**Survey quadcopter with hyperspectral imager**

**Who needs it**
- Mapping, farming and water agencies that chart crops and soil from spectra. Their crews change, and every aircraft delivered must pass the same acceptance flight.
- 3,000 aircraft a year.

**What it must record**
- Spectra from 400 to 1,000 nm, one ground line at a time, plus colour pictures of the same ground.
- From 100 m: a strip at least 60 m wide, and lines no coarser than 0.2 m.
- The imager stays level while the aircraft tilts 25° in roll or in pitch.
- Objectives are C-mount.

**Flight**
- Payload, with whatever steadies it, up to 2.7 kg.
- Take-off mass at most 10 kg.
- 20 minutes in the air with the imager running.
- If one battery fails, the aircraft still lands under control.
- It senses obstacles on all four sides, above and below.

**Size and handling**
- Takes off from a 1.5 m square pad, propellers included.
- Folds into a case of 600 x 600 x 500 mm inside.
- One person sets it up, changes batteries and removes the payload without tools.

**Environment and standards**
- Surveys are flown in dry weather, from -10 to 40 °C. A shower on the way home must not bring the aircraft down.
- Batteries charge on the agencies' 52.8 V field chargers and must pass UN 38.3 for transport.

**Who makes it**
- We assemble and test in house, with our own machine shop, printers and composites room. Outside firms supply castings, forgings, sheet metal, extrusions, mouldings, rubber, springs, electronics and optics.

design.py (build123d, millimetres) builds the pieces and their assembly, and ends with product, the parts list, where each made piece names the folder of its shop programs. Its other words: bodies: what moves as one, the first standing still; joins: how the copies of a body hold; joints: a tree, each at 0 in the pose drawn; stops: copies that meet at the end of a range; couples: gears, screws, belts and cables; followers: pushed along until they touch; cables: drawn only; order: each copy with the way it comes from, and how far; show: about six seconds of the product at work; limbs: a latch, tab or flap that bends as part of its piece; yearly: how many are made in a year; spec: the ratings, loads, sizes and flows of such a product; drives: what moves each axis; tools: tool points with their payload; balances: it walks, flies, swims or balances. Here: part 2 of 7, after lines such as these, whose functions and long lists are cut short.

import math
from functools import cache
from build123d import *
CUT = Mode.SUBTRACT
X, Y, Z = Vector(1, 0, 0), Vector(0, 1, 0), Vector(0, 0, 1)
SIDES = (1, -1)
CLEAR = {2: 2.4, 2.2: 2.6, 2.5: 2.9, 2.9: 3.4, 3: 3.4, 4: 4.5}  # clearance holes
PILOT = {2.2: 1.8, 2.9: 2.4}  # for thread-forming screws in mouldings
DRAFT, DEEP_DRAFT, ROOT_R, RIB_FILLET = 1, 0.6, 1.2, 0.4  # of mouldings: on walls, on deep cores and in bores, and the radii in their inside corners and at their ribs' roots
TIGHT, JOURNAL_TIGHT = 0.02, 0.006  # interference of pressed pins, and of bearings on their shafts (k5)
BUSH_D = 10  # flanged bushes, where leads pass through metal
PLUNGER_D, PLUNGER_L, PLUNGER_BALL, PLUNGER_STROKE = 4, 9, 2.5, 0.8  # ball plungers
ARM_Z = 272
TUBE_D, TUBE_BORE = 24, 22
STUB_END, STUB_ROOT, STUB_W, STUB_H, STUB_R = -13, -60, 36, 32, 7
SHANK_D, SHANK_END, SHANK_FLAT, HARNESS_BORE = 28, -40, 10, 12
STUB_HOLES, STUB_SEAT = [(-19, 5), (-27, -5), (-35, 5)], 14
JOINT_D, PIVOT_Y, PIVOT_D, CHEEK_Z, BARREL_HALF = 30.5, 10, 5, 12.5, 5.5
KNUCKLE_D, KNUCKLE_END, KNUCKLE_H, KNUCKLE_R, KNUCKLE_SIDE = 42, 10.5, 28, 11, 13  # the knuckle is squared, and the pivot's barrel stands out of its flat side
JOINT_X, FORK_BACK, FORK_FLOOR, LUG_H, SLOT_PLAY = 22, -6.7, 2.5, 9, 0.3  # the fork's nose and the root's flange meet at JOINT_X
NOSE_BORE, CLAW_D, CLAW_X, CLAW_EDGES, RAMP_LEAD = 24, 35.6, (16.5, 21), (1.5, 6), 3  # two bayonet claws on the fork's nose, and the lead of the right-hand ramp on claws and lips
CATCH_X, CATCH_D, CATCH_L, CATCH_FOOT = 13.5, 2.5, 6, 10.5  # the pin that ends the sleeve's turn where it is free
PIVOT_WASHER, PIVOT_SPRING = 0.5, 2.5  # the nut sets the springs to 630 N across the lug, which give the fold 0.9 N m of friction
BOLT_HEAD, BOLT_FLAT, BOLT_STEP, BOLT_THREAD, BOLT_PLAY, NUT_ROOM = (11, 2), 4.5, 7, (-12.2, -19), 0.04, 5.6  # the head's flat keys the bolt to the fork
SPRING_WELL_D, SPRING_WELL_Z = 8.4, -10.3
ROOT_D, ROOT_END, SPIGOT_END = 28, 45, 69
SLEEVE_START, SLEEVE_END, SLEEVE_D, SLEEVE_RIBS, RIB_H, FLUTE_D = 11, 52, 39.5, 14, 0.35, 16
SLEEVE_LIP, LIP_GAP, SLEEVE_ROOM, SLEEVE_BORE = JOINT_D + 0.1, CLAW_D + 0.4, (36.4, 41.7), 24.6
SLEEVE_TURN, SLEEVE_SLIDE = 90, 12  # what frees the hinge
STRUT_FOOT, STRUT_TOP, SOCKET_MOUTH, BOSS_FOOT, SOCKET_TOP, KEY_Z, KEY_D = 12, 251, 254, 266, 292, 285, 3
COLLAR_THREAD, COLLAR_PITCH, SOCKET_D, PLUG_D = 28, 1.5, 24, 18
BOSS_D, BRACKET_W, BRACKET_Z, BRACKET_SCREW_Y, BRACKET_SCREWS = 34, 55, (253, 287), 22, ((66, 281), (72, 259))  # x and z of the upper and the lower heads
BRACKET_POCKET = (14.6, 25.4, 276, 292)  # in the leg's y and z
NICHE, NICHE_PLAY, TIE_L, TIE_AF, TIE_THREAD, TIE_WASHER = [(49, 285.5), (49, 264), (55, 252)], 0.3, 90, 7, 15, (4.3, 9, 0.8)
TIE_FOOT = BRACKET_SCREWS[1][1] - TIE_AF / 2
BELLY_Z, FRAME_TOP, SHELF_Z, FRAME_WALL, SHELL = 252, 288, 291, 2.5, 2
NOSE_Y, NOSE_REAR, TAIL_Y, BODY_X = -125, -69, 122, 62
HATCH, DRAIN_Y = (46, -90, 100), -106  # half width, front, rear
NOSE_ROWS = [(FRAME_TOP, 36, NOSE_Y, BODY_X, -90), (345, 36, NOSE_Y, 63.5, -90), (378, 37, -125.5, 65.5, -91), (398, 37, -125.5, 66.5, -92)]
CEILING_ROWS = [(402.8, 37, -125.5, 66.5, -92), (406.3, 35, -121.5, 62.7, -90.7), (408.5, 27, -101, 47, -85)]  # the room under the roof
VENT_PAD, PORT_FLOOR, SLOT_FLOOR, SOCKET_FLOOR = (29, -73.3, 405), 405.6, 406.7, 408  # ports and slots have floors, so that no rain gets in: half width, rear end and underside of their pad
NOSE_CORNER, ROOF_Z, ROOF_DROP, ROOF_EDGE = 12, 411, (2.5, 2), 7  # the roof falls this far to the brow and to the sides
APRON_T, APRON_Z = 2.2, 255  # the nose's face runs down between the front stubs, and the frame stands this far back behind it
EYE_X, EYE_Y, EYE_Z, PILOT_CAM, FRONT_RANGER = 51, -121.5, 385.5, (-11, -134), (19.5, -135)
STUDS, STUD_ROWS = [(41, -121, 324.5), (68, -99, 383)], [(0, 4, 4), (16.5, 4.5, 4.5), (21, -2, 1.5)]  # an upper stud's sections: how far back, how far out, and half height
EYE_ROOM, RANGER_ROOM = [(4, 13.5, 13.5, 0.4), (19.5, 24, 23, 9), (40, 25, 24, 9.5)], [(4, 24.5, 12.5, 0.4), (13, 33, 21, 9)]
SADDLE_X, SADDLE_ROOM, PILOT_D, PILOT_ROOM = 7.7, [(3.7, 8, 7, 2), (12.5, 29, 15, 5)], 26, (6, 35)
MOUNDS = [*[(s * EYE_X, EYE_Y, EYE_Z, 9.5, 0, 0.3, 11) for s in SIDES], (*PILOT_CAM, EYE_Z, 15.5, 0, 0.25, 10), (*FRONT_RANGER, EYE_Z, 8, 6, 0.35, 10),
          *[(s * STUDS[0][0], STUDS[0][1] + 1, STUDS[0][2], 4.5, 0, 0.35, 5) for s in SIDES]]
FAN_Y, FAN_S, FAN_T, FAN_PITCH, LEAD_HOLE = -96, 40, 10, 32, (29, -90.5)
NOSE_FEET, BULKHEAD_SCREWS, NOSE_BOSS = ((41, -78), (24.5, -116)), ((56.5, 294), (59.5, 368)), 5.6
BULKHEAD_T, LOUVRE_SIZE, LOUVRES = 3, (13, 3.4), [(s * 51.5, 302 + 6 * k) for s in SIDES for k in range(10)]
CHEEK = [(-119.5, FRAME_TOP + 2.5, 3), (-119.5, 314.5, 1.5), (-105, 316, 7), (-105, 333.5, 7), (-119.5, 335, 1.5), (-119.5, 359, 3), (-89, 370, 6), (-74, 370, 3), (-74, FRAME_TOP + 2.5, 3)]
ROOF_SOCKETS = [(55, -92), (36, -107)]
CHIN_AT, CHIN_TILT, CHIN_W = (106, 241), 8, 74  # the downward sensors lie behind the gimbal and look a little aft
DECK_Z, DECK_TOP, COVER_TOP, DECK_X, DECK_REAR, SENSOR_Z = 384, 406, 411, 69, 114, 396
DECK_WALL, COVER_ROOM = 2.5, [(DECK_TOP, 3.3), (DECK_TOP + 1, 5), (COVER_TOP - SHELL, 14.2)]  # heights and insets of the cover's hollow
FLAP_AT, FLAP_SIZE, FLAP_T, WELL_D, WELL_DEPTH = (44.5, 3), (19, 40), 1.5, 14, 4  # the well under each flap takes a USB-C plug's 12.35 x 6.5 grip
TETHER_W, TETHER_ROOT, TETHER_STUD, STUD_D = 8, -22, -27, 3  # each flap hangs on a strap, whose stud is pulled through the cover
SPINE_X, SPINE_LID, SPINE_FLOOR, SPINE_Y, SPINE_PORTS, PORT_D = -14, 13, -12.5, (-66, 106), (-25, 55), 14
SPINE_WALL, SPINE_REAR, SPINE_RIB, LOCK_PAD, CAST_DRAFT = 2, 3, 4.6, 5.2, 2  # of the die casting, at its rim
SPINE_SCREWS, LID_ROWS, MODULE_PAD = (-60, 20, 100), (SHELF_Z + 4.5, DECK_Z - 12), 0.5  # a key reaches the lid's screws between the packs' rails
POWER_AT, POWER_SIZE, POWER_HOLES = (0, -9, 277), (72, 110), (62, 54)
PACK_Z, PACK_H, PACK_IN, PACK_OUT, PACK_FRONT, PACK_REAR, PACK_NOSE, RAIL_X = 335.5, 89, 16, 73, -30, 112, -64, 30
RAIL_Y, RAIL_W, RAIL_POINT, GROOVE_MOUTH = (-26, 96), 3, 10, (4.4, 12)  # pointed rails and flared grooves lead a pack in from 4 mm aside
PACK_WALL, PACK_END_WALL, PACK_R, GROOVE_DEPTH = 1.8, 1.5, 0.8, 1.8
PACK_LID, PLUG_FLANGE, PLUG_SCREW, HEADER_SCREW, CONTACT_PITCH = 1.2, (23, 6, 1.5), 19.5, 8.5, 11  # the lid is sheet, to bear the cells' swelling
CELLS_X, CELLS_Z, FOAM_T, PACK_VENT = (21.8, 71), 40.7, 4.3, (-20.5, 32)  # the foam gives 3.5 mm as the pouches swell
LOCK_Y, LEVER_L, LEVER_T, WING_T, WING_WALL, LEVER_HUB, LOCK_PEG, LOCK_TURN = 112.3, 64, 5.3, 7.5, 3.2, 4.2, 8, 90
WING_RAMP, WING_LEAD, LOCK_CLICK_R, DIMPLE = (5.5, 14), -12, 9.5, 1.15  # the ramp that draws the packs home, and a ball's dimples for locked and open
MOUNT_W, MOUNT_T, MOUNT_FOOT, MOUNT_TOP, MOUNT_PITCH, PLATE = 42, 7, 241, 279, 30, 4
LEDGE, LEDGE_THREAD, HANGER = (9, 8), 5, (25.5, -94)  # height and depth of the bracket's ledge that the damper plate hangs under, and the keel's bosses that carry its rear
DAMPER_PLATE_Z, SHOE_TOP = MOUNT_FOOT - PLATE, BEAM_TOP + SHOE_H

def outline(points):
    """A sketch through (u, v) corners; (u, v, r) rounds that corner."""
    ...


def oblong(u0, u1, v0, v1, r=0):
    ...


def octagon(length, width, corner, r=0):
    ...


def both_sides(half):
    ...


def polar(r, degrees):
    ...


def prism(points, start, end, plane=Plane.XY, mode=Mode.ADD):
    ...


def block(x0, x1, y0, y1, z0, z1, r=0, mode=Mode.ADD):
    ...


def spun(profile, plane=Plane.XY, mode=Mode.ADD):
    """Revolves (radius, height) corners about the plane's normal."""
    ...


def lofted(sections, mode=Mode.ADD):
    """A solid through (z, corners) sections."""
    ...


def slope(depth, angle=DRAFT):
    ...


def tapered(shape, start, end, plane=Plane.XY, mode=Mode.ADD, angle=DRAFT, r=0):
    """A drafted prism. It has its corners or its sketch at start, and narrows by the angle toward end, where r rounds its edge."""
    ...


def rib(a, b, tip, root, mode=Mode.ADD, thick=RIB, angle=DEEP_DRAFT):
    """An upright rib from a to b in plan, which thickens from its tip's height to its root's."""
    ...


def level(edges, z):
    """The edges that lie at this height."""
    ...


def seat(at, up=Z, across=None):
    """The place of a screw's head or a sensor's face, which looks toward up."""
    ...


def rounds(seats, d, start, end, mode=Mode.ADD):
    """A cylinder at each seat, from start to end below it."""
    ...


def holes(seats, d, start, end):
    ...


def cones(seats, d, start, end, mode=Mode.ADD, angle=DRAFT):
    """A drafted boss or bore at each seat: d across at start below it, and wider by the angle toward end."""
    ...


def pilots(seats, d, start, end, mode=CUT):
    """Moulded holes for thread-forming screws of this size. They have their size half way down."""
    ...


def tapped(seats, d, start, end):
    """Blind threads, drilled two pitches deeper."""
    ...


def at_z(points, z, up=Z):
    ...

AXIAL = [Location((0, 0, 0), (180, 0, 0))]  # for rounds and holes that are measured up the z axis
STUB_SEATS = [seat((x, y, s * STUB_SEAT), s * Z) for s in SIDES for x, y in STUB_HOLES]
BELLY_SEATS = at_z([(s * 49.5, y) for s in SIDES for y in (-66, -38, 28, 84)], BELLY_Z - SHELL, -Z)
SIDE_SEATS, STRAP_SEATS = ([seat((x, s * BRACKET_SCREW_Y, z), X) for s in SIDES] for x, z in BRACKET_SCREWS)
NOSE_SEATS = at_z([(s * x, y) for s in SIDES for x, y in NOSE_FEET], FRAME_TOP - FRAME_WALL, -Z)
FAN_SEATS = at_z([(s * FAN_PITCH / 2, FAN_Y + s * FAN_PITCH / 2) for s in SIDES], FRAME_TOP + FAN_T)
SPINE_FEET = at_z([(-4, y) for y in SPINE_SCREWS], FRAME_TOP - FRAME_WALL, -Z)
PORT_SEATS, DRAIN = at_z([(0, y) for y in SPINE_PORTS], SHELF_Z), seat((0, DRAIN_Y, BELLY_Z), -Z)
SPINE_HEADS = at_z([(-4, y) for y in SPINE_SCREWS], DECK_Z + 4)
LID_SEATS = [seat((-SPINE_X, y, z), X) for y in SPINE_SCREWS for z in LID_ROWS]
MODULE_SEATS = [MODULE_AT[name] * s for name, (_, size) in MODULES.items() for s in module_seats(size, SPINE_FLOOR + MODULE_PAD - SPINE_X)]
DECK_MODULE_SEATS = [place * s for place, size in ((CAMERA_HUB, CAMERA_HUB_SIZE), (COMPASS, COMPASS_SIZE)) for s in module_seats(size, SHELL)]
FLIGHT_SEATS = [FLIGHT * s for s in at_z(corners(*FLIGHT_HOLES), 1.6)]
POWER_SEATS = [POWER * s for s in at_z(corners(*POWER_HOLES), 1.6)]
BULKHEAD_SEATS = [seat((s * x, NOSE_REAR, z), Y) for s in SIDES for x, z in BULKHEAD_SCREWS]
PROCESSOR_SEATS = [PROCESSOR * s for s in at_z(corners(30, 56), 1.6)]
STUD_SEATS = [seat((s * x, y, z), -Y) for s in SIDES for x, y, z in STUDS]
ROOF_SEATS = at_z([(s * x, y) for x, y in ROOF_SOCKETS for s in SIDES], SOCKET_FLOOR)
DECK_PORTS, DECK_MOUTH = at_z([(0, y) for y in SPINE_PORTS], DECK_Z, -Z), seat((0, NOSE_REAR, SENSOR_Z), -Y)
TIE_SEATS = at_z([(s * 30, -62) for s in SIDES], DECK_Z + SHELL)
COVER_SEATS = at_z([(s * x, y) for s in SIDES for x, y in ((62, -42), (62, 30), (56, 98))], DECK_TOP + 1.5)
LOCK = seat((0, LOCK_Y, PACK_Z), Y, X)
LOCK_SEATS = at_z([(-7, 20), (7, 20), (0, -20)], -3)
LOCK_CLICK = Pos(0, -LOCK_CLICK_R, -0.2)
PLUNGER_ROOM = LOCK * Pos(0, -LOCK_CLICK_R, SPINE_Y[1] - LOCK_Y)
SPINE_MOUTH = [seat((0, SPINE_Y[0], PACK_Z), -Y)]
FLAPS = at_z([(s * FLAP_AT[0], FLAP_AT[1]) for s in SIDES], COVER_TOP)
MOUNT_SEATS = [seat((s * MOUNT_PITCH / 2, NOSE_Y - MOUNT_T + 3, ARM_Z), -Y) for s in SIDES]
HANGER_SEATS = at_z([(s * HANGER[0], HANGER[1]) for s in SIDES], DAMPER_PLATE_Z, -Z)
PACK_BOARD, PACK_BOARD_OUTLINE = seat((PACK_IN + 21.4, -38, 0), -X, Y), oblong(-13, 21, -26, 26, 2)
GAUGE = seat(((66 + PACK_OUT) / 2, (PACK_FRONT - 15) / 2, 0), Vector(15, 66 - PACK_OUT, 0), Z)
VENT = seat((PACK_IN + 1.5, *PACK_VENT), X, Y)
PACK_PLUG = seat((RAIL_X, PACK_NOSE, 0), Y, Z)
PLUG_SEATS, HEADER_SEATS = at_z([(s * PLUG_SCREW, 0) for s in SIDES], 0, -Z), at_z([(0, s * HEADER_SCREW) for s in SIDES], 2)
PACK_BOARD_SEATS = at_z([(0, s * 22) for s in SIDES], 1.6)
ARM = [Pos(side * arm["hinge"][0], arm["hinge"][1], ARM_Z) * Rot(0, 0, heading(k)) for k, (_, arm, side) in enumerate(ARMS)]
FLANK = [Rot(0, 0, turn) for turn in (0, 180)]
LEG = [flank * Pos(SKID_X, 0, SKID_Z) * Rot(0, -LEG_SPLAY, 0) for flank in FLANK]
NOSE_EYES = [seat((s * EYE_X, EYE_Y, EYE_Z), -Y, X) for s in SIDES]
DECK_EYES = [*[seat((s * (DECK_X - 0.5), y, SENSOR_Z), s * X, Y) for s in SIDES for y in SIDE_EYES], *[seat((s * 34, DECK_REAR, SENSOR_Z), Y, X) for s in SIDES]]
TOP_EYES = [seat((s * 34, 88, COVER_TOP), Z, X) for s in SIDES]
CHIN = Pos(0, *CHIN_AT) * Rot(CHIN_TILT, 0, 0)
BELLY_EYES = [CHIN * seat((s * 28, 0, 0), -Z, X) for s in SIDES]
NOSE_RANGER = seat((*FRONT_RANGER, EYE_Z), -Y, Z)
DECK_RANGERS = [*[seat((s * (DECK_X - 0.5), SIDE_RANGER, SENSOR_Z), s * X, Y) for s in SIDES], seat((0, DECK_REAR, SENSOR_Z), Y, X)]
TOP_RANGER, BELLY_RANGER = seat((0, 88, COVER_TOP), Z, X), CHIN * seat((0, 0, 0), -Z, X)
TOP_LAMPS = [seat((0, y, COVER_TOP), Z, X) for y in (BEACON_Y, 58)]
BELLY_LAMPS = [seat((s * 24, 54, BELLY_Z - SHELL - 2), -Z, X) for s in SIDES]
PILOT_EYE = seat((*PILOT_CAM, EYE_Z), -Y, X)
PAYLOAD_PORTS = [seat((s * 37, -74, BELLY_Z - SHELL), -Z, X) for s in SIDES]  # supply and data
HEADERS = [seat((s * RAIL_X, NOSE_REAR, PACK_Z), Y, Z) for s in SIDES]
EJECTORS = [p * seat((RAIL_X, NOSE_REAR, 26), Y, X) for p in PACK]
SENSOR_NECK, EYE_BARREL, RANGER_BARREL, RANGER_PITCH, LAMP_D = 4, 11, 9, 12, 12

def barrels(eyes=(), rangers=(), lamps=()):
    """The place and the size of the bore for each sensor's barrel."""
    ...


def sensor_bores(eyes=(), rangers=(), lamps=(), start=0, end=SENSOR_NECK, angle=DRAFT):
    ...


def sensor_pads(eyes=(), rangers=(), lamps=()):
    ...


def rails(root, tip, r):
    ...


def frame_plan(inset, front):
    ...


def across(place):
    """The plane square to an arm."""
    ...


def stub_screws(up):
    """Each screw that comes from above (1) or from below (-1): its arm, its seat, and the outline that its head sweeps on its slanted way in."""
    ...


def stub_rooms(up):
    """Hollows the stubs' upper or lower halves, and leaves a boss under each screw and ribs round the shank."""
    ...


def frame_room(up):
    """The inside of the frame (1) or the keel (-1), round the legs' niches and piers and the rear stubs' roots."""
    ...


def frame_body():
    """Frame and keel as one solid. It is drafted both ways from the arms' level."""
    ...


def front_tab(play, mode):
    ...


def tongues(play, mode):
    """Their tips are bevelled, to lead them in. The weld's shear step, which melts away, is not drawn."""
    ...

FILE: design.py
@cache
def moulded_frame():
    """The frame before the holes in its front and the stubs' slanted ones are drilled."""
    face = NOSE_Y + APRON_T
    with BuildPart() as room:
        add(frame_room(1))
        rounds(SPINE_FEET, 8, 0, 4, CUT)
        cones(POWER_SEATS, 6.2, 1.6, 1.6 + SHELF_Z - POWER_AT[2], CUT)
        cones(FAN_SEATS, 6.2, FAN_T + 7, FAN_T, CUT)
    with BuildPart() as above:
        block(-150, 150, -200, 200, ARM_Z, SHELF_Z)
        front_tab(0, Mode.ADD)
    with BuildPart() as frame:
        add(frame_body())
        add(above.part, mode=Mode.INTERSECT)
        add(room.part, mode=CUT)
        stub_rooms(1)
        tongues(0.1, CUT)
        rails(SHELF_Z, SHELF_Z + 1.6, RIB_FILLET)
        for x, _ in spots(MOUNT_SEATS):  # a pad behind each insert
            tapered(oblong(x - 4.5, x + 4.5, face + 1, face + 4.6, 1), ARM_Z - 4.5, FRAME_TOP - 1, angle=-DEEP_DRAFT)
        pilots(POWER_SEATS, 2.9, 1.6, 11)
        pilots(FAN_SEATS, 2.9, FAN_T, FAN_T + 7)
        holes(at_z([(0, FAN_Y)], FRAME_TOP), FAN_S - 3, 0, 8)
        x, y = LEAD_HOLE
        for s in SIDES:  # wide enough for the packs' plugs
            block(s * (x - 5.5), s * (x + 5.5), y - 9, y + 9, FRAME_TOP - 4, FRAME_TOP, 4, CUT)
        for flank in FLANK:  # the shelf's edge is sunk over each pair of piers
            tapered(oblong(BODY_X - 8, 2 * BODY_X, -BRACKET_SCREW_Y - 2.4, BRACKET_SCREW_Y + 2.4, 2), FRAME_TOP + 0.4, SHELF_Z + 1, Plane(flank), CUT, -5 * DRAFT)
        holes(PORT_SEATS, PORT_D, 0, 7)
        holes(NOSE_SEATS + SPINE_FEET, CLEAR[3], 0, 7)
    return frame.part


@cache
def make_frame():
    with BuildPart() as frame:
        add(moulded_frame())
        holes([place for _, place, _ in stub_screws(1)], CLEAR[3], 0, 5)
        holes(MOUNT_SEATS, 4, 0, MOUNT_T + APRON_T + 3)
    return frame.part


def tie_gaps(mode):
    """The ties come up through the hatch, where the piers' feet lead them in; and the walls of the niches are cored from below."""
    mouth, (back, knee), (foot, _) = TIE_L / 2 + slope(TIE_FOOT - BELLY_Z, 10 * DRAFT), *NICHE[1:]
    for y in (-BRACKET_SCREW_Y, BRACKET_SCREW_Y):
        tapered(oblong(-mouth, mouth, y - 6, y + 6), BELLY_Z, TIE_FOOT + 1, mode=mode, angle=10 * DRAFT)
    half = BRACKET_SCREW_Y - 3.8
    with BuildPart(mode=Mode.PRIVATE) as under:
        tapered(oblong(-foot, foot, -half, half), BELLY_Z, knee, angle=3 * DRAFT)
        prism(both_sides([(foot - FRAME_WALL - 0.7, BELLY_Z), (back - FRAME_WALL - 0.7, knee)]), -BOSS_D, BOSS_D, Plane.XZ, Mode.INTERSECT)
    add(under.part, mode=mode)


@cache
def moulded_keel():
    """The keel before the stubs' slanted holes are drilled."""
    (half, front, rear), top = HATCH, BELLY_Z + 7
    with BuildPart() as room:
        add(frame_room(-1))
        cones(BELLY_SEATS, 5, 10.5, SHELL, CUT)
        for s in SIDES:  # two ribs tie each hanger to the walls
            for end in ((s * 33.5, NOSE_Y + 4), (s * 48, -108)):
                rib((s * HANGER[0], HANGER[1]), end, top, BELLY_Z, CUT, angle=DRAFT)
    with BuildPart() as keel:
        add(frame_body())
        split(bisect_by=Plane.XY.offset(ARM_Z), keep=Keep.BOTTOM)
        add(room.part, mode=CUT)
        stub_rooms(-1)
        front_tab(0.1, CUT)
        tongues(0, Mode.ADD)
        with BuildPart(mode=CUT):
            block(-half, half, front, rear, BELLY_Z, BELLY_Z + FRAME_WALL, 8)
            for y in (-BRACKET_SCREW_Y, BRACKET_SCREW_Y):
                tapered(oblong(-BODY_X, BODY_X, y - 4.4, y + 4.4), ARM_Z, BELLY_Z, mode=CUT, angle=-DEEP_DRAFT)
        tie_gaps(CUT)
        hanger = [(0, 0), (4.5, 0), (4.5 + slope(BELLY_Z - MOUNT_FOOT), BELLY_Z - MOUNT_FOOT), (4.5 + slope(BELLY_Z - MOUNT_FOOT), BELLY_Z + FRAME_WALL - MOUNT_FOOT), (4.5, top - MOUNT_FOOT), (0, top - MOUNT_FOOT)]
        for x, y in spots(HANGER_SEATS):
            spun(hanger, Plane(Pos(x, y, MOUNT_FOOT)))
        cones(HANGER_SEATS, 4.8, PLATE + 9, top - DAMPER_PLATE_Z, CUT)
        holes(HANGER_SEATS, 4, 0, PLATE + 4)
        holes(HANGER_SEATS, CLEAR[3], 0, PLATE + 7)
        pilots(BELLY_SEATS, 2.2, SHELL, 10.5)
        holes(at_z(spots(NOSE_SEATS[1::2] + SPINE_FEET[2:]), BELLY_Z, -Z), 7, 0, FRAME_WALL + ROOT_R)  # for the driver
        holes([DRAIN], 7, 0, FRAME_WALL)
    return keel.part


@cache
def make_keel():  # the frame's lower half, so that the mould reaches into the stubs
    with BuildPart() as keel:
        add(moulded_keel())
        holes([place for _, place, _ in stub_screws(-1)], CLEAR[3], 0, 5)
    return keel.part


def bracket_face(inset=0):
    """The front of a bracket's flange, in x and z from its foot to its top."""
    (top_x, top_z), (low_x, low_z) = BRACKET_SCREWS
    return [(low_x - inset, BRACKET_Z[0]), (low_x - inset, low_z + 6), (top_x - inset, top_z - 5), (top_x - inset, BRACKET_Z[1])]


@cache
def moulded_bracket():
    """The bracket before its screw holes are drilled."""
    (_, (low_x, _)), (z0, z1), r, top, axis = BRACKET_SCREWS, BRACKET_Z, BOSS_D / 2 - 0.2, SOCKET_TOP + 4.5, [LEG[0] * AXIAL[0]]
    behind = lambda inset: prism([(0, z0), *bracket_face(inset), (0, z1)], -BRACKET_W, BRACKET_W, Plane.XZ, Mode.INTERSECT)
    with BuildPart() as flange:
        tapered(oblong(-BRACKET_W / 2, BRACKET_W / 2, z0, z1, 5), low_x, BODY_X, Plane.YZ)
        behind(0)
    with BuildPart() as pockets:  # behind the lower screws
        y0, y1, low, high = BRACKET_POCKET
        for s in SIDES:
            tapered(oblong(s * y0, s * y1, low, high, 1.5), -r, r, across(LEG[0]), angle=DEEP_DRAFT)
        behind(4)
    with BuildPart() as bracket:
        spun([(0, BOSS_FOOT), (r, BOSS_FOOT), (r, top - slope(r, 2 * DRAFT), 8), (2, top), (0, top)], Plane(LEG[0]))
        add(flange.part)
        add(pockets.part, mode=CUT)
        cones(axis, SOCKET_D + 0.1, SOCKET_TOP, BOSS_FOOT - 1, CUT, DEEP_DRAFT)
        cones(axis, SOCKET_D - 4, SOCKET_TOP + 1.5, SOCKET_TOP, CUT, 20)
    return bracket.part


@cache
def make_leg_bracket():  # after a hard landing it is changed with its socket, and the frame is spared
    with BuildPart() as bracket:
        add(moulded_bracket())
        holes(SIDE_SEATS + STRAP_SEATS, CLEAR[4], 0, BRACKET_SCREWS[1][0] - BODY_X)
    return bracket.part


def chin(wall, floor, mode=Mode.ADD):
    """The pod of the downward sensors, or what lies this far inside it."""
    y, half = CHIN_AT[0], CHIN_W / 2 + 0.6 - wall
    with BuildPart() as pod:
        loft([Plane(CHIN).offset(floor) * outline(centred((CHIN_W - 2 * wall, 20 - 2 * wall), 3 - wall)),
              Plane.XY.offset(BELLY_Z) * outline(oblong(-half, half, y - 22 + wall, y + 10.5 - wall, 4 - wall))], ruled=True)
        if wall:
            fillet(pod.faces().sort_by(Axis.Z)[0].edges(), wall / 4)
    add(pod.part, mode=mode)


@cache
def make_belly_cover():
    (half, front, rear), low = HATCH, BELLY_Z - SHELL
    with BuildPart() as cover:
        lofted([(z, oblong(inset - half - 7.5, half + 7.5 - inset, front - 6 + inset, rear + 6 - inset, 12 - inset)) for z, inset in ((low, 1), (BELLY_Z - 1, slope(1, 2 * DRAFT)), (BELLY_Z, 0))])
        tapered(oblong(0.4 - half, half - 0.4, front + 0.4, rear - 0.4, 8), BELLY_Z, BELLY_Z + 2.5, angle=10 * DRAFT)
        fillet(level(cover.edges(), BELLY_Z).filter_by(lambda edge: abs(edge.center().X) < half and front < edge.center().Y < rear), RIB_FILLET)
        tapered(oblong(2.2 - half, half - 2.2, front + 2.2, rear - 2.2, 6.5), BELLY_Z + 3, BELLY_Z, mode=CUT, r=2 * RIB_FILLET)
        block(-half, half, -BRACKET_W / 2, BRACKET_W / 2, BELLY_Z, BELLY_Z + 3, mode=CUT)  # the lip stops at the piers and at the chin
        block(-CHIN_W / 2, CHIN_W / 2, rear - 4, rear, BELLY_Z, BELLY_Z + 3, mode=CUT)
        chin(0, 0)
        fillet(level(cover.edges(Select.NEW), low).filter_by_position(Axis.X, -CHIN_W / 2 - 1, CHIN_W / 2 + 1), 2 * RIB_FILLET)
        chin(SHELL, SENSOR_NECK, CUT)
        sensor_bores(BELLY_EYES, [BELLY_RANGER], angle=CHIN_TILT + DRAFT)
        sensor_pads(lamps=BELLY_LAMPS)
        sensor_bores(lamps=BELLY_LAMPS)
        prism(both_sides([(1.5, BELLY_Z - 1), (1.5, BELLY_Z), (0.7, BELLY_Z, RIB_FILLET), (0.6, BELLY_Z + 3)]), 1.5 - half, half - 1.5, Plane.YZ.shift_origin((0, -15, 0)))  # rib
        holes(HANGER_SEATS, 10, 0, 18)
        with Locations((0, 16, BELLY_Z), (0, -44, BELLY_Z)), GridLocations(7, 0, 11, 1):
            Box(2.5, 32, 5, mode=CUT)  # air inlets
        holes(PAYLOAD_PORTS, 12.3, 0, 3)
        holes(BELLY_SEATS, CLEAR[2.2], 0, 3)
    return cover.part


def nose_plan(row, inset, angle=0):
    _, fx, fy, sx, sy = row
    return both_sides([(fx - inset / 2, fy + inset, NOSE_CORNER - inset), (sx - inset - slope(NOSE_REAR - sy, angle), sy + inset / 3, NOSE_CORNER - inset), (sx - inset, NOSE_REAR + 1)])


def blend(a, b, r):
    """The lesser of two distances, with a fillet that runs r along each face."""
    return min(a, b) - max(r - abs(a - b), 0) ** 2 / (4 * r)

def outside_nose(x, y, z):
    """How far a point lies outside the nose's skin: front, cheek and side with round corners, the crowned roof, and the mounds."""
    low, high = next(((a, b) for a, b in zip(NOSE_ROWS, NOSE_ROWS[1:]) if z < b[0]), NOSE_ROWS[-2:])
    share = max((z - low[0]) / (high[0] - low[0]), 0)
    _, fx, fy, sx, sy = (a + (b - a) * share for a, b in zip(low, high))
    cheek = ((abs(x) - fx) * (sy - fy) - (y - fy) * (sx - fx)) / math.hypot(sx - fx, sy - fy)
    skin = -blend(y - fy, -cheek, NOSE_CORNER / 2)
    for mx, my, mz, r, half, flare, soft in MOUNDS:
        flank = (math.hypot(x - mx, max(abs(z - mz) - half, 0)) - r - flare * (y - my)) / math.hypot(1, flare)
        skin = blend(skin, -blend(-flank, y - my, 3) + (max(y - my, 0) / (2 * r)) ** 4, soft)
    roof = ROOF_Z - ROOF_DROP[0] * (min(y - NOSE_REAR, 0) / (NOSE_Y - NOSE_REAR)) ** 2 - ROOF_DROP[1] * (x / BODY_X) ** 4
    return -blend(blend(-skin, sx - abs(x), NOSE_CORNER / 3), roof - z, ROOF_EDGE)


@cache
def nose_body():
    """The skin is one face, through the points where rays from an upright line behind the nose leave it."""
    back, knee = NOSE_REAR + 14, 380

    def on_skin(z, rise, turn):
        (level, up), near, far = polar(1, rise), 0, 110
        across, ahead = polar(level, turn)
        while far - near > 0.002:
            reach = (near + far) / 2
            near, far = (near, reach) if outside_nose(across * reach, back - ahead * reach, z + up * reach) > 0 else (reach, far)
        return across * near, back - ahead * near, z + up * near

    rows = [*[(z, 0) for z in range(BELLY_Z, knee, 2)], *[(knee, 1.5 * k) for k in range(48)]]
    skin = Face.make_surface_from_array_of_points([[on_skin(z, rise, 1.5 * k) for k in range(121)] for z, rise in rows], tol=0.06, min_deg=3, max_deg=3)
    with BuildPart() as body:
        block(-80, 80, -145, NOSE_REAR, APRON_Z, ROOF_Z + 5)
        split(bisect_by=skin, keep=Keep.BOTTOM)
    return body.part


@cache
def nose_hollow(wall):
    """What lies this far inside the nose's skin and its mounds. It widens toward the rear."""
    grow, (deep, d), saddle = SHELL - wall, PILOT_ROOM, seat((SADDLE_X, PILOT_CAM[1], EYE_Z), -Y, Z)
    ceiling = lambda z: Pos(0, NOSE_REAR, z + grow) * Rot(DEEP_DRAFT, 0, 0) * Pos(0, -NOSE_REAR, 0)
    with BuildPart() as hollow:
        loft([at * outline(nose_plan(row, wall, DRAFT)) for at, row in [*[(Pos(0, 0, row[0]), row) for row in NOSE_ROWS], *[(ceiling(row[0]), row) for row in CEILING_ROWS]]], ruled=True)
        for place, rows in (*[(eye, EYE_ROOM) for eye in NOSE_EYES], (NOSE_RANGER, RANGER_ROOM), (saddle, SADDLE_ROOM)):
            loft([Plane(place).offset(grow / 2 - back) * outline(centred((length + grow, width + grow), r + grow / 2)) for back, length, width, r in rows], ruled=True)
        spun([(0, 1 - deep), (PILOT_D / 2 - 0.5 + grow, 1 - deep), (d / 2 + grow, -2 * deep), (0, -2 * deep)], Plane(PILOT_EYE))
    return hollow.part


def nose_bores(mode):
    for place, d in [*barrels(NOSE_EYES, [NOSE_RANGER]), (PILOT_EYE, PILOT_D + 0.2)]:
        cones([place], d, -3, 8, mode, DEEP_DRAFT)


def apron_room(mode):
    """What frame and front stubs take from the nose's foot; the apron is left."""
    tapered(frame_plan(0, APRON_T), FRAME_TOP, BELLY_Z, mode=mode, angle=-DEEP_DRAFT)
    for arm, s in zip(ARM, (-1, 1)):
        tapered(oblong(STUB_ROOT, 0, -s * (STUB_W / 2 + 0.2), s * 80), FRAME_TOP - ARM_Z, BELLY_Z - ARM_Z, Plane(arm), mode, -DEEP_DRAFT)


@cache
def nose_room():
    """The hollow, round its pad and its bosses, which all run forward into the skin."""
    (half, rear, under), r = VENT_PAD, NOSE_BOSS / 2
    run = lambda x0, x1, z0, z1, y, angle=DEEP_DRAFT: tapered(oblong(min(x0, x1), max(x0, x1), z0, z1, r - 0.2), -y, -NOSE_Y, Plane.XZ, CUT, -angle)
    with BuildPart() as room:
        add(nose_hollow(SHELL))
        run(-half, half, under, ROOF_Z + 5, rear, 1.5 * DRAFT)
        for s in SIDES:
            for x, y in ROOF_SOCKETS:
                run(s * x - r, s * x + r, SOCKET_FLOOR - 7, ROOF_Z + 5, y + r)
            for x, y in NOSE_FEET:
                run(s * x - r, s * x + r, FRAME_TOP - 5, FRAME_TOP + 9.5, y + r)
            for x, z in BULKHEAD_SCREWS:
                run(s * (x - r), s * DECK_X, z - r, z + r, NOSE_REAR - BULKHEAD_T)
        cones(STUD_SEATS[::2], NOSE_BOSS, 11.5, 0, CUT)
    return room.part


def foot_cores(mode, grow=0):
    """A slot in each of the nose's long feet."""
    x, y = NOSE_FEET[0]
    for s in SIDES:
        tapered(oblong(s * x - 1.2 - grow, s * x + 1.2 + grow, y - 33 - grow, y - 3.2 + grow, 1), FRAME_TOP, FRAME_TOP + 7.5 + grow, mode=mode)


@cache
def make_nose():
    with BuildPart() as seams:
        with BuildSketch(Plane.YZ) as seam:
            add(outline(CHEEK))
            offset(amount=-1, mode=CUT)
        extrude(seam.sketch, amount=80, both=True)
        lofted([(row[0], nose_plan(row, 0.7)) for row in NOSE_ROWS], CUT)
    with BuildPart() as studs:
        cones(STUD_SEATS[::2], 7, 0, 4)
        for stud, s in zip(STUD_SEATS[1::2], SIDES):  # the upper studs run flat into the sides
            x, y, z = stud.position
            loft([Plane.XZ.offset(-y - back) * outline([(x - s * 8, z - r), (x + s * out, z - r, r - 0.1), (x + s * out, z + r, r - 0.1), (x - s * 8, z + r)]) for back, out, r in STUD_ROWS], ruled=True)
    with BuildPart() as under:
        apron_room(Mode.ADD)
        prism(both_sides([(34, APRON_Z - 1), (29, APRON_Z + 5, 6)]), 110, 130, Plane.XZ)  # the arch of the chin
        rounds(MOUNT_SEATS, 7.3, 0, MOUNT_T)
        rounds(NOSE_SEATS, PILOT[2.9], 0, 10.5)
        foot_cores(Mode.ADD)
    with BuildPart() as openings:
        nose_bores(Mode.ADD)
        cones(STUD_SEATS[::2], 6, 0, -3, angle=5 * DRAFT)
        rounds(ROOF_SEATS, 4.5, -5, 0)
        rounds(ROOF_SEATS, PILOT[2.9], 0, 6)
        rounds(STUD_SEATS[::2], PILOT[2.9], -1, 10)
        pilots(STUD_SEATS[1::2], 2.9, 0, 16, Mode.ADD)
        pilots(BULKHEAD_SEATS, 2.9, BULKHEAD_T, BULKHEAD_T + 18, Mode.ADD)
        for s in SIDES:
            tapered(oblong(s * 3, s * 24, -119, -109, 2), PORT_FLOOR, ROOF_Z + 1, angle=-DRAFT)
        for k in range(-4, 5):
            tapered(oblong(6.5 * k - 1.2, 6.5 * k + 1.2, -103, -75), SLOT_FLOOR, ROOF_Z + 1, angle=-DRAFT)
    with BuildPart() as nose:
        add(nose_body())
        add(studs.part)
        for room in (seams.part, under.part, nose_room(), openings.part):
            add(room, mode=CUT)
    return nose.part


def louvre(z, y):
    """Where a louvre's lower and upper face meet the bulkhead's front or back."""
    middle = z - (y - NOSE_REAR + BULKHEAD_T / 2)
    return (y, middle - LOUVRE_SIZE[1] / 2), (y, middle + LOUVRE_SIZE[1] / 2)


@cache
def moulded_bulkhead():
    """The bulkhead before the pilots of the deck's screws are drilled."""
    edge, front = [(sx - SHELL - 0.3, z) for z, _, _, sx, _ in NOSE_ROWS] + [(64.2, 402), (60, 405.6), (46, 407.6)], NOSE_REAR - BULKHEAD_T
    with BuildPart() as wall:
        prism(both_sides(edge), -NOSE_REAR, -front, Plane.XZ)
        for tie in TIE_SEATS:
            x, y, _ = tie.position
            tapered(oblong(x - 3, x + 3, DECK_Z - 9, DECK_Z + 3, 2), -NOSE_REAR, -y - 3.2, Plane.XZ)
            block(x - 4, x + 4, NOSE_REAR, y + 4, DECK_Z, DECK_Z + 4, mode=CUT)
        cones(PROCESSOR_SEATS, 5, 1.6, 8)
        holes(PROCESSOR_SEATS, PILOT[2.2], 0, 9)
        for header in HEADERS:
            cones([header * s for s in HEADER_SEATS], 5, 10.5, 2)
            holes([header * s for s in HEADER_SEATS], PILOT[2.2], 0, 11)
            prism(oblong(-16.2, 16.2, -5.2, 5.2, 0.8), -4, 1, Plane(header), CUT)
        holes(EJECTORS, 6.2, -1, 4)
        holes(BULKHEAD_SEATS, CLEAR[2.9], 0, 4)
        for x, z in LOUVRES:  # the fan's air leaves downward, under the deck's eaves
            prism([*louvre(z, front), *reversed(louvre(z, NOSE_REAR))], x - LOUVRE_SIZE[0] / 2, x + LOUVRE_SIZE[0] / 2, Plane.YZ, CUT)
        holes([seat((0, NOSE_REAR, z), Y) for z in (PACK_Z, SENSOR_Z)], 12, 0, 4)
    return wall.part


@cache
def make_bulkhead():
    with BuildPart() as wall:
        add(moulded_bulkhead())
        holes(TIE_SEATS, PILOT[2.9], 0, 12)
    return wall.part


def deck_plan(inset, front=0):
    return both_sides([(DECK_X - inset, NOSE_REAR + front), (DECK_X - inset, 96 - inset / 2, 10), (53 - inset / 2, DECK_REAR - inset, 10)])


@cache
def deck_room():
    """The deck's inside, round the sensors' pads and the cover's posts."""
    deep = SENSOR_NECK - slope(14.5, DEEP_DRAFT)
    with BuildPart() as room:
        tapered(deck_plan(DECK_WALL - 0.2, DECK_WALL - 0.2), DECK_TOP, DECK_Z + SHELL, r=SHELL)
        for places, length in ((DECK_EYES, 18), (DECK_RANGERS, 27)):
            for place in places:
                tapered(centred((length, 2 * deep), 1), 8, DECK_Z - SENSOR_Z, Plane(place.position, x_dir=Plane(place).x_dir), CUT, -DEEP_DRAFT)
        cones(COVER_SEATS, 5, 1.5, 1.5 + DECK_TOP - DECK_Z, CUT, DEEP_DRAFT)
        for x, y in spots(COVER_SEATS):
            rib((x, y), (math.copysign(DECK_X, x), y), DECK_TOP - 2, DECK_Z, CUT, 1.2)
        rounds(SPINE_HEADS, 9, 0, 3, CUT)
    return room.part


@cache
def make_deck():
    with BuildPart() as deck:
        lofted([(DECK_Z, deck_plan(3)), (DECK_Z + 3, deck_plan(0)), (DECK_TOP, deck_plan(0))])
        add(deck_room(), mode=CUT)
        for s in SIDES:
            prism(oblong(NOSE_REAR + 2, 64, SENSOR_Z - 7.5, SENSOR_Z + 8, 2), s * DECK_X - 0.5, s * DECK_X + 0.5, Plane.YZ, CUT)  # sunk sensor strip
        rails(DECK_Z, PACK_Z + PACK_H / 2 - 1.6, SHELL / 2)
        holes(COVER_SEATS, PILOT[2.2], 0, 9)
        cones(COVER_SEATS, 2.4, 11, 1.5 + DECK_TOP - DECK_Z, CUT, DEEP_DRAFT)  # the posts are cored from below
        sensor_bores(DECK_EYES, DECK_RANGERS, start=SENSOR_NECK + 0.5, end=-1)
        holes(SPINE_HEADS + TIE_SEATS, CLEAR[3], 0, 4)
        holes(DECK_MODULE_SEATS, CLEAR[2.5], 0, SHELL)
        holes(DECK_PORTS, PORT_D, 0, SHELL)
        holes([DECK_MOUTH], 12, 0, 4)
    return deck.part


@cache
def make_deck_cover():
    with BuildPart() as cover:
        lofted([(z, deck_plan(inset, 0.2 + slope(z - DECK_TOP))) for z, inset in ((DECK_TOP, 0), (DECK_TOP + 2.5, 2.5), (COVER_TOP, 14))])
        lofted([(z, deck_plan(inset, DECK_WALL + slope(z - DECK_TOP))) for z, inset in COVER_ROOM], CUT)
        rounds(COVER_SEATS, 7.5, -1.3, 1.5)
        sensor_pads(TOP_EYES, [TOP_RANGER], TOP_LAMPS)
        for k in range(-4, 5):  # cooling ribs, broken at the beacon
            for y0, y1 in ([(-66, 72)] if abs(k) > 1 else [(-66, 7), (29, 47)]):
                block(k * 6.5 - 1.5, k * 6.5 + 1.5, y0, y1, COVER_TOP, COVER_TOP + 1.5)
        for s in SIDES:
            block(s * 33, s * 56, -30, 25, COVER_TOP - WELL_DEPTH, COVER_TOP - 1, 4)
            block(s * 35, s * 56, 36, 70, COVER_TOP - WELL_DEPTH - 0.5, COVER_TOP - 1, 5)
            block(s * 37, s * 54, 38, 68, COVER_TOP - WELL_DEPTH + 1, COVER_TOP, 3, CUT)
        for flap in FLAPS:
            prism(octagon(FLAP_SIZE[0] + 0.6, FLAP_SIZE[1] + 0.6, 4.2, 2), -FLAP_T, 0, Plane(flap), CUT)
            prism(oblong(-TETHER_W / 2 - 0.3, TETHER_W / 2 + 0.3, TETHER_STUD - TETHER_W / 2 - 0.3, 0, 2), -FLAP_T, 0, Plane(flap), CUT)
            holes([flap * Pos(0, TETHER_STUD, 0)], STUD_D, 0, WELL_DEPTH)
        holes(FLAPS, WELL_D, 0, WELL_DEPTH)
        sensor_bores(TOP_EYES, [TOP_RANGER], TOP_LAMPS)
        holes(COVER_SEATS, CLEAR[2.2], 0, 2)
        holes(COVER_SEATS, 5, -5, 0)
    return cover.part


@cache
def make_port_flap():
    length, width = FLAP_SIZE
    plug, stud = WELL_D / 2, STUD_D / 2
    with BuildPart() as flap:
        lofted([(-FLAP_T, octagon(length, width, 4, 2)), (0, octagon(length - 0.4, width - 0.4, 4, 2))])
        lofted([(0, centred((7, 22), 2)), (1, centred((4, 19), 1))])  # finger grip
        spun([(0, -FLAP_T), (plug + 0.2, -FLAP_T), (plug + 0.1, 0.9 - WELL_DEPTH), (plug - 0.4, 0.3 - WELL_DEPTH), (0, 0.3 - WELL_DEPTH)])
        lofted([(z, oblong(i - TETHER_W / 2, TETHER_W / 2 - i, TETHER_STUD - TETHER_W / 2 + i, 2 - width / 2, 1.8)) for z, i in ((-FLAP_T, 0), (0, 0.2))])
        spun([(0, -FLAP_T), (stud, -FLAP_T), (stud, -WELL_DEPTH), (stud + 0.4, -WELL_DEPTH), (stud - 0.5, -WELL_DEPTH - 2), (0, -WELL_DEPTH - 2)], Plane(Pos(0, TETHER_STUD, 0)))
    return flap.part


def spine_ports(seats, mode=Mode.ADD):
    cones(seats, PORT_D, -SPINE_WALL - 1, 0, mode, 2 * CAST_DRAFT)


def spine_pockets(end, mode, grow=0):
    """They core out the corners' lugs from the front (0) or the rear (1)."""
    face, screw = SPINE_Y[end], SPINE_SCREWS[-end]
    for low, high in ((SHELF_Z + SPINE_WALL, LID_ROWS[0] + 0.5), (LID_ROWS[1] - 0.5, DECK_Z - SPINE_WALL)):
        pocket = oblong(SPINE_FLOOR + 0.5 - grow, SPINE_LID - SPINE_WALL + grow, low - grow, high + grow, 1.2)
        tapered(pocket, -face, -screw + math.copysign(2.8 - grow, screw - face), Plane.XZ, mode, 2 * CAST_DRAFT, 0.6)


@cache
def cast_spine():
    """The spine before its threads and its bush's seat are drilled."""
    (y0, y1), z0, z1, r = SPINE_Y, SHELF_Z, DECK_Z, SPINE_RIB / 2
    lug = lambda *span: tapered(oblong(*span, r - 0.1), SPINE_LID, SPINE_FLOOR, Plane.YZ, CUT, -CAST_DRAFT)
    with BuildPart() as room:
        tapered(oblong(y0 + SPINE_WALL, y1 - SPINE_REAR, z0 + SPINE_WALL, z1 - SPINE_WALL, 3.5), SPINE_LID, SPINE_FLOOR, Plane.YZ, angle=CAST_DRAFT, r=ROOT_R)
        for front, rear in ((y0 - r, SPINE_SCREWS[0] + r), (SPINE_SCREWS[1] - r, SPINE_SCREWS[1] + r), (SPINE_SCREWS[2] - r, y1 + r)):
            lug(front, rear, z0 - r, LID_ROWS[0] + r)
            lug(front, rear, LID_ROWS[1] - r, z1 + r)
        for z in ((LOCK * s).position.Z for s in LOCK_SEATS[1:]):
            lug(y1 - LOCK_PAD, y1 + r, z - r, z + r)
        cones(FLIGHT_SEATS, 5.4, 1.6, 6, CUT, 2 * CAST_DRAFT)
        rounds(MODULE_SEATS, 5.8, 0, SPINE_FLOOR + MODULE_PAD - SPINE_X, CUT)
    with BuildPart() as spine:
        prism(oblong(y0, y1, z0, z1), SPINE_X, SPINE_LID, Plane.YZ)
        add(room.part, mode=CUT)
        for end in range(2):
            spine_pockets(end, CUT)
        holes(MODULE_SEATS, CLEAR[2.5], 0, 3)
        for s in MODULE_SEATS:  # sunk, because the right pack slides past them
            spun([(0, 0), (2.85, 0), (0, -2.85)], Plane(s), CUT)
        spine_ports(PORT_SEATS + DECK_PORTS, CUT)
    return spine.part


@cache
def make_spine():
    with BuildPart() as spine:
        add(cast_spine())
        holes(FLIGHT_SEATS, 2.5, 0, 8)
        tapped(LID_SEATS, 2.5, 1, 7.5)
        holes(SPINE_FEET, 3, 0, 15)
        tapped(SPINE_HEADS, 3, 4, 12)
        holes([LOCK * s for s in LOCK_SEATS], 3, 0, 11)
        holes(SPINE_MOUTH, BUSH_D, 0, 3)
        holes([PLUNGER_ROOM], 5, 0, 4)
    return spine.part


@cache
def make_spine_lid():
    with BuildPart() as lid:
        prism(oblong(*SPINE_Y, SHELF_Z + 0.4, DECK_Z - 0.4, 1.5), SPINE_LID, -SPINE_X, Plane.YZ)
        holes(LID_SEATS, CLEAR[2.5], 0, 2)
    return lid.part


@cache
def make_lock_base():
    with BuildPart() as base:
        block(-13, 13, -27, 27, SPINE_Y[1] - LOCK_Y, 0, 4)
        rounds(at_z([(0, LOCK_PEG)], 2.5), 3, 0, 2.5)
        holes(LOCK_SEATS, CLEAR[3], 0, 4)
        holes(LOCK_SEATS, 6.2, -3, 0)
        holes(AXIAL, 4, -7, 1)
        holes([LOCK_CLICK], PLUNGER_D, -1, 7)
    return base.part


@cache
def make_lock_lever():
    (rise, run), tip, lead = WING_RAMP, LEVER_L / 2, WING_LEAD
    with BuildPart() as wing:
        tapered([(7, -5), (13, lead), (tip, lead, 5), (tip, 7, 5), (7, 10)], 0, WING_T)
        prism([(lead, rise), (lead + run, 0), (-lead, 0), (-lead, WING_WALL), (lead + run, WING_WALL), (lead, rise + WING_WALL)], 0, tip, Plane.YZ, Mode.INTERSECT)
        tapered(oblong(8, tip - 3, -1.5, 1.5, 1.2), WING_WALL - 1, WING_T + 5)  # finger grip
    with BuildPart() as lever:
        rounds(AXIAL, 25, 0, LEVER_HUB)
        rounds(AXIAL, 11, 0, LEVER_T)
        with PolarLocations(0, 2):
            add(wing.part)
        holes(AXIAL, 5.3, 0, WING_T)
        margin = math.degrees(math.asin(1.5 / LOCK_PEG))
        with BuildSketch():  # the peg's track
            Circle(LOCK_PEG + 1.9)
            Circle(LOCK_PEG - 1.9, mode=CUT)
            Polygon((0, 0), polar(20, 90 - LOCK_TURN - margin), polar(20, 45), polar(20, 90 + margin), align=None, mode=Mode.INTERSECT)
        extrude(amount=3, mode=CUT)
        for turn in (0, LOCK_TURN):
            spun([(0, 0), (DIMPLE, 0), (0, DIMPLE)], Plane(Pos(*polar(LOCK_CLICK_R, 270 - turn))), CUT)
    return lever.part


def pack_plan(inset, end=0):
    """Its front and its rear lean in toward the outer side. The rear may have an inset of its own."""
    start, front, rear = PACK_IN + 1.5, PACK_FRONT + inset, PACK_REAR - (end or inset)
    lean = slope(PACK_OUT - start, DEEP_DRAFT)
    return [(start, front), (66 - inset * 0.7 + lean * (PACK_OUT - 66) / 15, front + lean), (PACK_OUT - inset, -15 + inset / 4), (PACK_OUT - inset, rear - lean, 4 - inset), (start, rear)]


def gauge_slot(mode, grow=0):
    """The gauge's JST SH plug passes here."""
    y = GAUGE.position.Y
    tapered(oblong(y - 2.2 - grow, y + 2.2 + grow, -4.3 - grow, 4.3 + grow, 1), PACK_OUT, GAUGE.position.X - 6, Plane.YZ, mode)


@cache
def pack_room():
    """The inside of a pack's case, round its bosses."""
    start, floor, half = PACK_IN + 1.5, PACK_OUT - PACK_WALL, CELLS_Z + 0.3
    mouth = half + slope(floor - start, DEEP_DRAFT)
    with BuildPart() as room:
        prism(pack_plan(PACK_WALL, PACK_END_WALL), -PACK_H, PACK_H)
        prism([(start, -mouth), (floor, -half), (floor, half), (start, mouth)], -PACK_REAR, -PACK_FRONT, Plane.XZ, Mode.INTERSECT)
        fillet(room.edges().filter_by(lambda edge: edge.center().X > start + 1 and (abs(edge.center().Z) > 1 or edge.center().Y < 0)), PACK_R)
        tapered(oblong(PACK_NOSE + 3.3, PACK_FRONT + 6, -28, 28, 1.5), start, 42, Plane.YZ, angle=DEEP_DRAFT, r=PACK_R)
        for s in SIDES:  # the plug goes in from outside, so that mating presses its flange on to the wall
            tapered(oblong(PACK_NOSE, PACK_NOSE + 11, s * PLUG_SCREW - 2.2, s * PLUG_SCREW + 2.2, 1), RAIL_X - 2.4, 43, Plane.YZ, CUT, -DEEP_DRAFT)
        cones([PACK_BOARD * s for s in PACK_BOARD_SEATS], 5, 1.6, 6.6, CUT)
    return room.part


@cache
def make_battery_case():
    h, start, groove, (mouth, flare) = PACK_H / 2, PACK_IN + 1.5, RAIL_W / 2 + 0.4, GROOVE_MOUTH
    (length, width, depth), tip = PLUG_FLANGE, 30 - slope(44 - start, DEEP_DRAFT)
    with BuildPart() as case:
        lofted([(-h, pack_plan(2.5)), (2.5 - h, pack_plan(0)), (h - 2.5, pack_plan(0)), (h, pack_plan(2.5))])
        prism([(start, -30), (44, -tip), (44, tip), (start, 30)], -PACK_FRONT - 2.5, -PACK_NOSE, Plane.XZ)
        fillet(case.edges(Select.NEW).filter_by_position(Axis.X, start + 1, PACK_OUT), PACK_R)
        add(pack_room(), mode=CUT)
        for s in SIDES:
            prism([(RAIL_X + x, y) for x, y in both_sides([(mouth, PACK_FRONT - 1), (mouth, PACK_FRONT), (groove, PACK_FRONT + flare), (groove, PACK_REAR)])], s * h - GROOVE_DEPTH, s * h + GROOVE_DEPTH, mode=CUT)
        holes([PACK_PLUG * s for s in PLUG_SEATS], PILOT[2.2], 0, 10)
        prism(oblong(-16.2, 16.2, -5.2, 5.2, 0.8), 0, 5, Plane(PACK_PLUG), CUT)
        prism(oblong(-length - 0.2, length + 0.2, -width - 0.2, width + 0.2, 1), 0, depth, Plane(PACK_PLUG), CUT)
        holes([PACK_BOARD * s for s in PACK_BOARD_SEATS], PILOT[2.2], 0, 7.2)
        tapered(oblong(-28, 28, -4.5, 4.5, 2), -0.6, 0.4, Plane(GAUGE), CUT, -30)
        gauge_slot(CUT)
    return case.part


@cache
def make_battery_lid():
    h, face = PACK_H / 2, VENT.position.X
    with BuildPart() as lid:
        edge = [(PACK_NOSE, 30), (PACK_FRONT, 30), (PACK_FRONT, h - 2.5), (PACK_FRONT + 2.5, h), (PACK_REAR - 2.5, h), (PACK_REAR, h - 2.5)]
        prism([*edge, *[(y, -z) for y, z in reversed(edge)]], face - PACK_LID, face, Plane.YZ)
        holes([VENT], 6, 0, PACK_LID)
    return lid.part

# Arms
FORK_PROFILE = [(HARNESS_BORE / 2 + 1, SHANK_END), (SHANK_D / 2 - 0.8, SHANK_END), (SHANK_D / 2, SHANK_END + 0.8), (SHANK_D / 2, STUB_END), (KNUCKLE_D / 2, STUB_END), (KNUCKLE_D / 2, KNUCKLE_END),
                (JOINT_D / 2, KNUCKLE_END), (JOINT_D / 2, JOINT_X - 0.5), (JOINT_D / 2 - 0.5, JOINT_X), (NOSE_BORE / 2, JOINT_X), (NOSE_BORE / 2, 15), (HARNESS_BORE / 2, 7), (HARNESS_BORE / 2, SHANK_END + 1)]
CLAW_PROFILE = [(JOINT_D / 2 - 1, CLAW_X[0]), (CLAW_D / 2, CLAW_X[0]), (CLAW_D / 2, CLAW_X[1] - 0.6), (CLAW_D / 2 - 0.6, CLAW_X[1]), (JOINT_D / 2 - 1, CLAW_X[1])]
CATCH = seat((CATCH_X, 0, CATCH_FOOT))
LUG_R = JOINT_D / 2 - PIVOT_Y
ROOT_PROFILE = [(HARNESS_BORE / 2, -LUG_R), (JOINT_D / 2, -LUG_R), (JOINT_D / 2, JOINT_X + 2.5), (ROOT_D / 2, JOINT_X + 4), (ROOT_D / 2, ROOT_END - (ROOT_D - TUBE_D) / 2), (TUBE_D / 2, ROOT_END),
                (TUBE_BORE / 2 - 0.05, ROOT_END), (TUBE_BORE / 2 - 0.05, SPIGOT_END - 0.5), (TUBE_BORE / 2 - 0.55, SPIGOT_END), (9.6, SPIGOT_END), (9.6, JOINT_X + 6), (HARNESS_BORE / 2, JOINT_X + 2.5)]
PIVOT = at_z([(0, PIVOT_Y)], CHEEK_Z)
LUG_FACE = LUG_H / 2 + PIVOT_WASHER
HEAD_Z = CHEEK_Z + 0.5  # the head stands clear, so that the bolt's step bears on the lug's washer
PIVOT_BOLT_PROFILE = [(0, BOLT_THREAD[1]), (1.55, BOLT_THREAD[1]), (2, BOLT_THREAD[1] + 0.45), (2, SPRING_WELL_Z + 0.5), ((PIVOT_D - BOLT_PLAY) / 2, SPRING_WELL_Z + 1),
                      ((PIVOT_D - BOLT_PLAY) / 2, LUG_FACE), ((BOLT_STEP - BOLT_PLAY) / 2, LUG_FACE), ((BOLT_STEP - BOLT_PLAY) / 2, HEAD_Z), (BOLT_HEAD[0] / 2, HEAD_Z),
                      (BOLT_HEAD[0] / 2, HEAD_Z + BOLT_HEAD[1] - 0.6), (BOLT_HEAD[0] / 2 - 0.6, HEAD_Z + BOLT_HEAD[1]), (0, HEAD_Z + BOLT_HEAD[1])]
RIB_R, LIP_END = SLEEVE_D / 2 + RIB_H, CLAW_X[0] + RAMP_LEAD * SLEEVE_TURN / 360
SLEEVE_CONE = [(SLEEVE_BORE / 2, ROOT_END - (SLEEVE_BORE - TUBE_D) / 2), (TUBE_D / 2 + ROOT_END - SLEEVE_ROOM[1], SLEEVE_ROOM[1])]
SLEEVE_PROFILE = [(SLEEVE_LIP / 2 + 0.5, SLEEVE_START), (RIB_R + 0.5, SLEEVE_START), (RIB_R + 0.9, SLEEVE_START + 0.4), (RIB_R + 0.9, SLEEVE_START + 1.2), (RIB_R, SLEEVE_START + 2), (RIB_R, SLEEVE_END - 12),
                  (RIB_R - 0.6, SLEEVE_END - 8.5), (17.6, SLEEVE_END - 4), (14.2, SLEEVE_END), (SLEEVE_BORE / 2, SLEEVE_END), *SLEEVE_CONE,
                  (SLEEVE_ROOM[0] / 2, SLEEVE_ROOM[1]), (SLEEVE_ROOM[0] / 2, LIP_END), (SLEEVE_LIP / 2, LIP_END), (SLEEVE_LIP / 2, SLEEVE_START + 0.5)]
FLUTES = [seat((SLEEVE_END, *polar((SLEEVE_D + FLUTE_D) / 2, 360 * (k + 0.5) / SLEEVE_RIBS)), X) for k in range(SLEEVE_RIBS)]
FLUTE_L = SLEEVE_END - SLEEVE_START - 2


def ramp_at(angle):
    """Where along the tube a claw and its lip meet, at this angle from the pin."""
    return CLAW_X[0] + RAMP_LEAD * angle / 360


def ramp_room(d0, d1, depth):
    """What is cut from a claw (depth < 0) or a lip (depth > 0) between these diameters, to leave its ramp."""
    with BuildPart(mode=Mode.PRIVATE) as room:
        with BuildLine():
            Helix(RAMP_LEAD, LIP_END - ramp_at(0), JOINT_D / 2)
        sweep(Plane.XZ * outline(oblong(d0 / 2, d1 / 2, *sorted((0, depth)))), is_frenet=True)
    return seat((ramp_at(0), 0, 0), X, Z) * room.part


@cache
def clawed_fork():
    """The fork with its knuckle squared and its two claws, before its hinge is cut."""
    across, up = CLAW_EDGES
    half, back, face = KNUCKLE_H / 2, -JOINT_D / 2 - 0.25, PIVOT_Y + BARREL_HALF
    with BuildPart() as claw:
        spun(CLAW_PROFILE, Plane.YZ)
        prism(oblong(-CLAW_D, -across, up, CLAW_D), 0, JOINT_X, Plane.YZ, Mode.INTERSECT)
        add(ramp_room(JOINT_D - 4, CLAW_D + 2, -2), mode=CUT)
    with BuildPart() as fork:
        spun(FORK_PROFILE, Plane.YZ)
        with BuildSketch(Plane.YZ.offset(STUB_END)):
            Circle(KNUCKLE_D)
            add(outline([(back, -half, KNUCKLE_R), (face, -half), (face, half), (back, half, KNUCKLE_R)]), mode=CUT)
        extrude(amount=KNUCKLE_END - STUB_END, mode=CUT)
        add([Rot(turn, 0, 0) * claw.part for turn in (0, 180)])
    return fork.part


@cache
def make_hinge_fork():
    with BuildPart() as fork:
        add(clawed_fork())
        with BuildSketch() as side:
            add(outline(oblong(STUB_END, KNUCKLE_END, KNUCKLE_SIDE, KNUCKLE_D)))
            with Locations((0, PIVOT_Y)):
                Circle(BARREL_HALF - 0.1, mode=CUT)
            fillet([v for v in side.vertices() if abs(v.Y - KNUCKLE_SIDE) < 0.01 and abs(v.X) < BARREL_HALF], 2.1)
        extrude(amount=KNUCKLE_H / 2, both=True, mode=CUT)
        prism([(JOINT_X, PIVOT_Y - 1), (JOINT_X + 1, PIVOT_Y - 1), (JOINT_X + 1, 18), (JOINT_X - 2, 18)], -18, 18, mode=CUT)  # the flange swings past this corner
        prism(oblong(FORK_BACK, JOINT_X + 4, -LUG_FACE, LUG_FACE + SLOT_PLAY, 2.1), -18, -FORK_FLOOR, Plane.XZ, CUT)
        for s, room in zip(SIDES, (BOLT_FLAT + 0.1, NUT_ROOM)):
            block(SHANK_END, STUB_END, -15, 15, s * (SHANK_FLAT + 3) - 3, s * (SHANK_FLAT + 3) + 3, mode=CUT)
            block(-6, 6, PIVOT_Y - room, 20, *sorted((s * CHEEK_Z, s * 18)), 2.2, CUT)
        holes(PIVOT, BOLT_STEP, 0, CHEEK_Z)
        holes(PIVOT, PIVOT_D, 0, 2 * CHEEK_Z)
        holes(PIVOT, SPRING_WELL_D, CHEEK_Z - SPRING_WELL_Z, 2 * CHEEK_Z)
        holes([CATCH], CATCH_D - TIGHT, -CATCH_L, 1)
        holes(STUB_SEATS[:3], 3, 0, 2 * STUB_SEAT)
    return fork.part
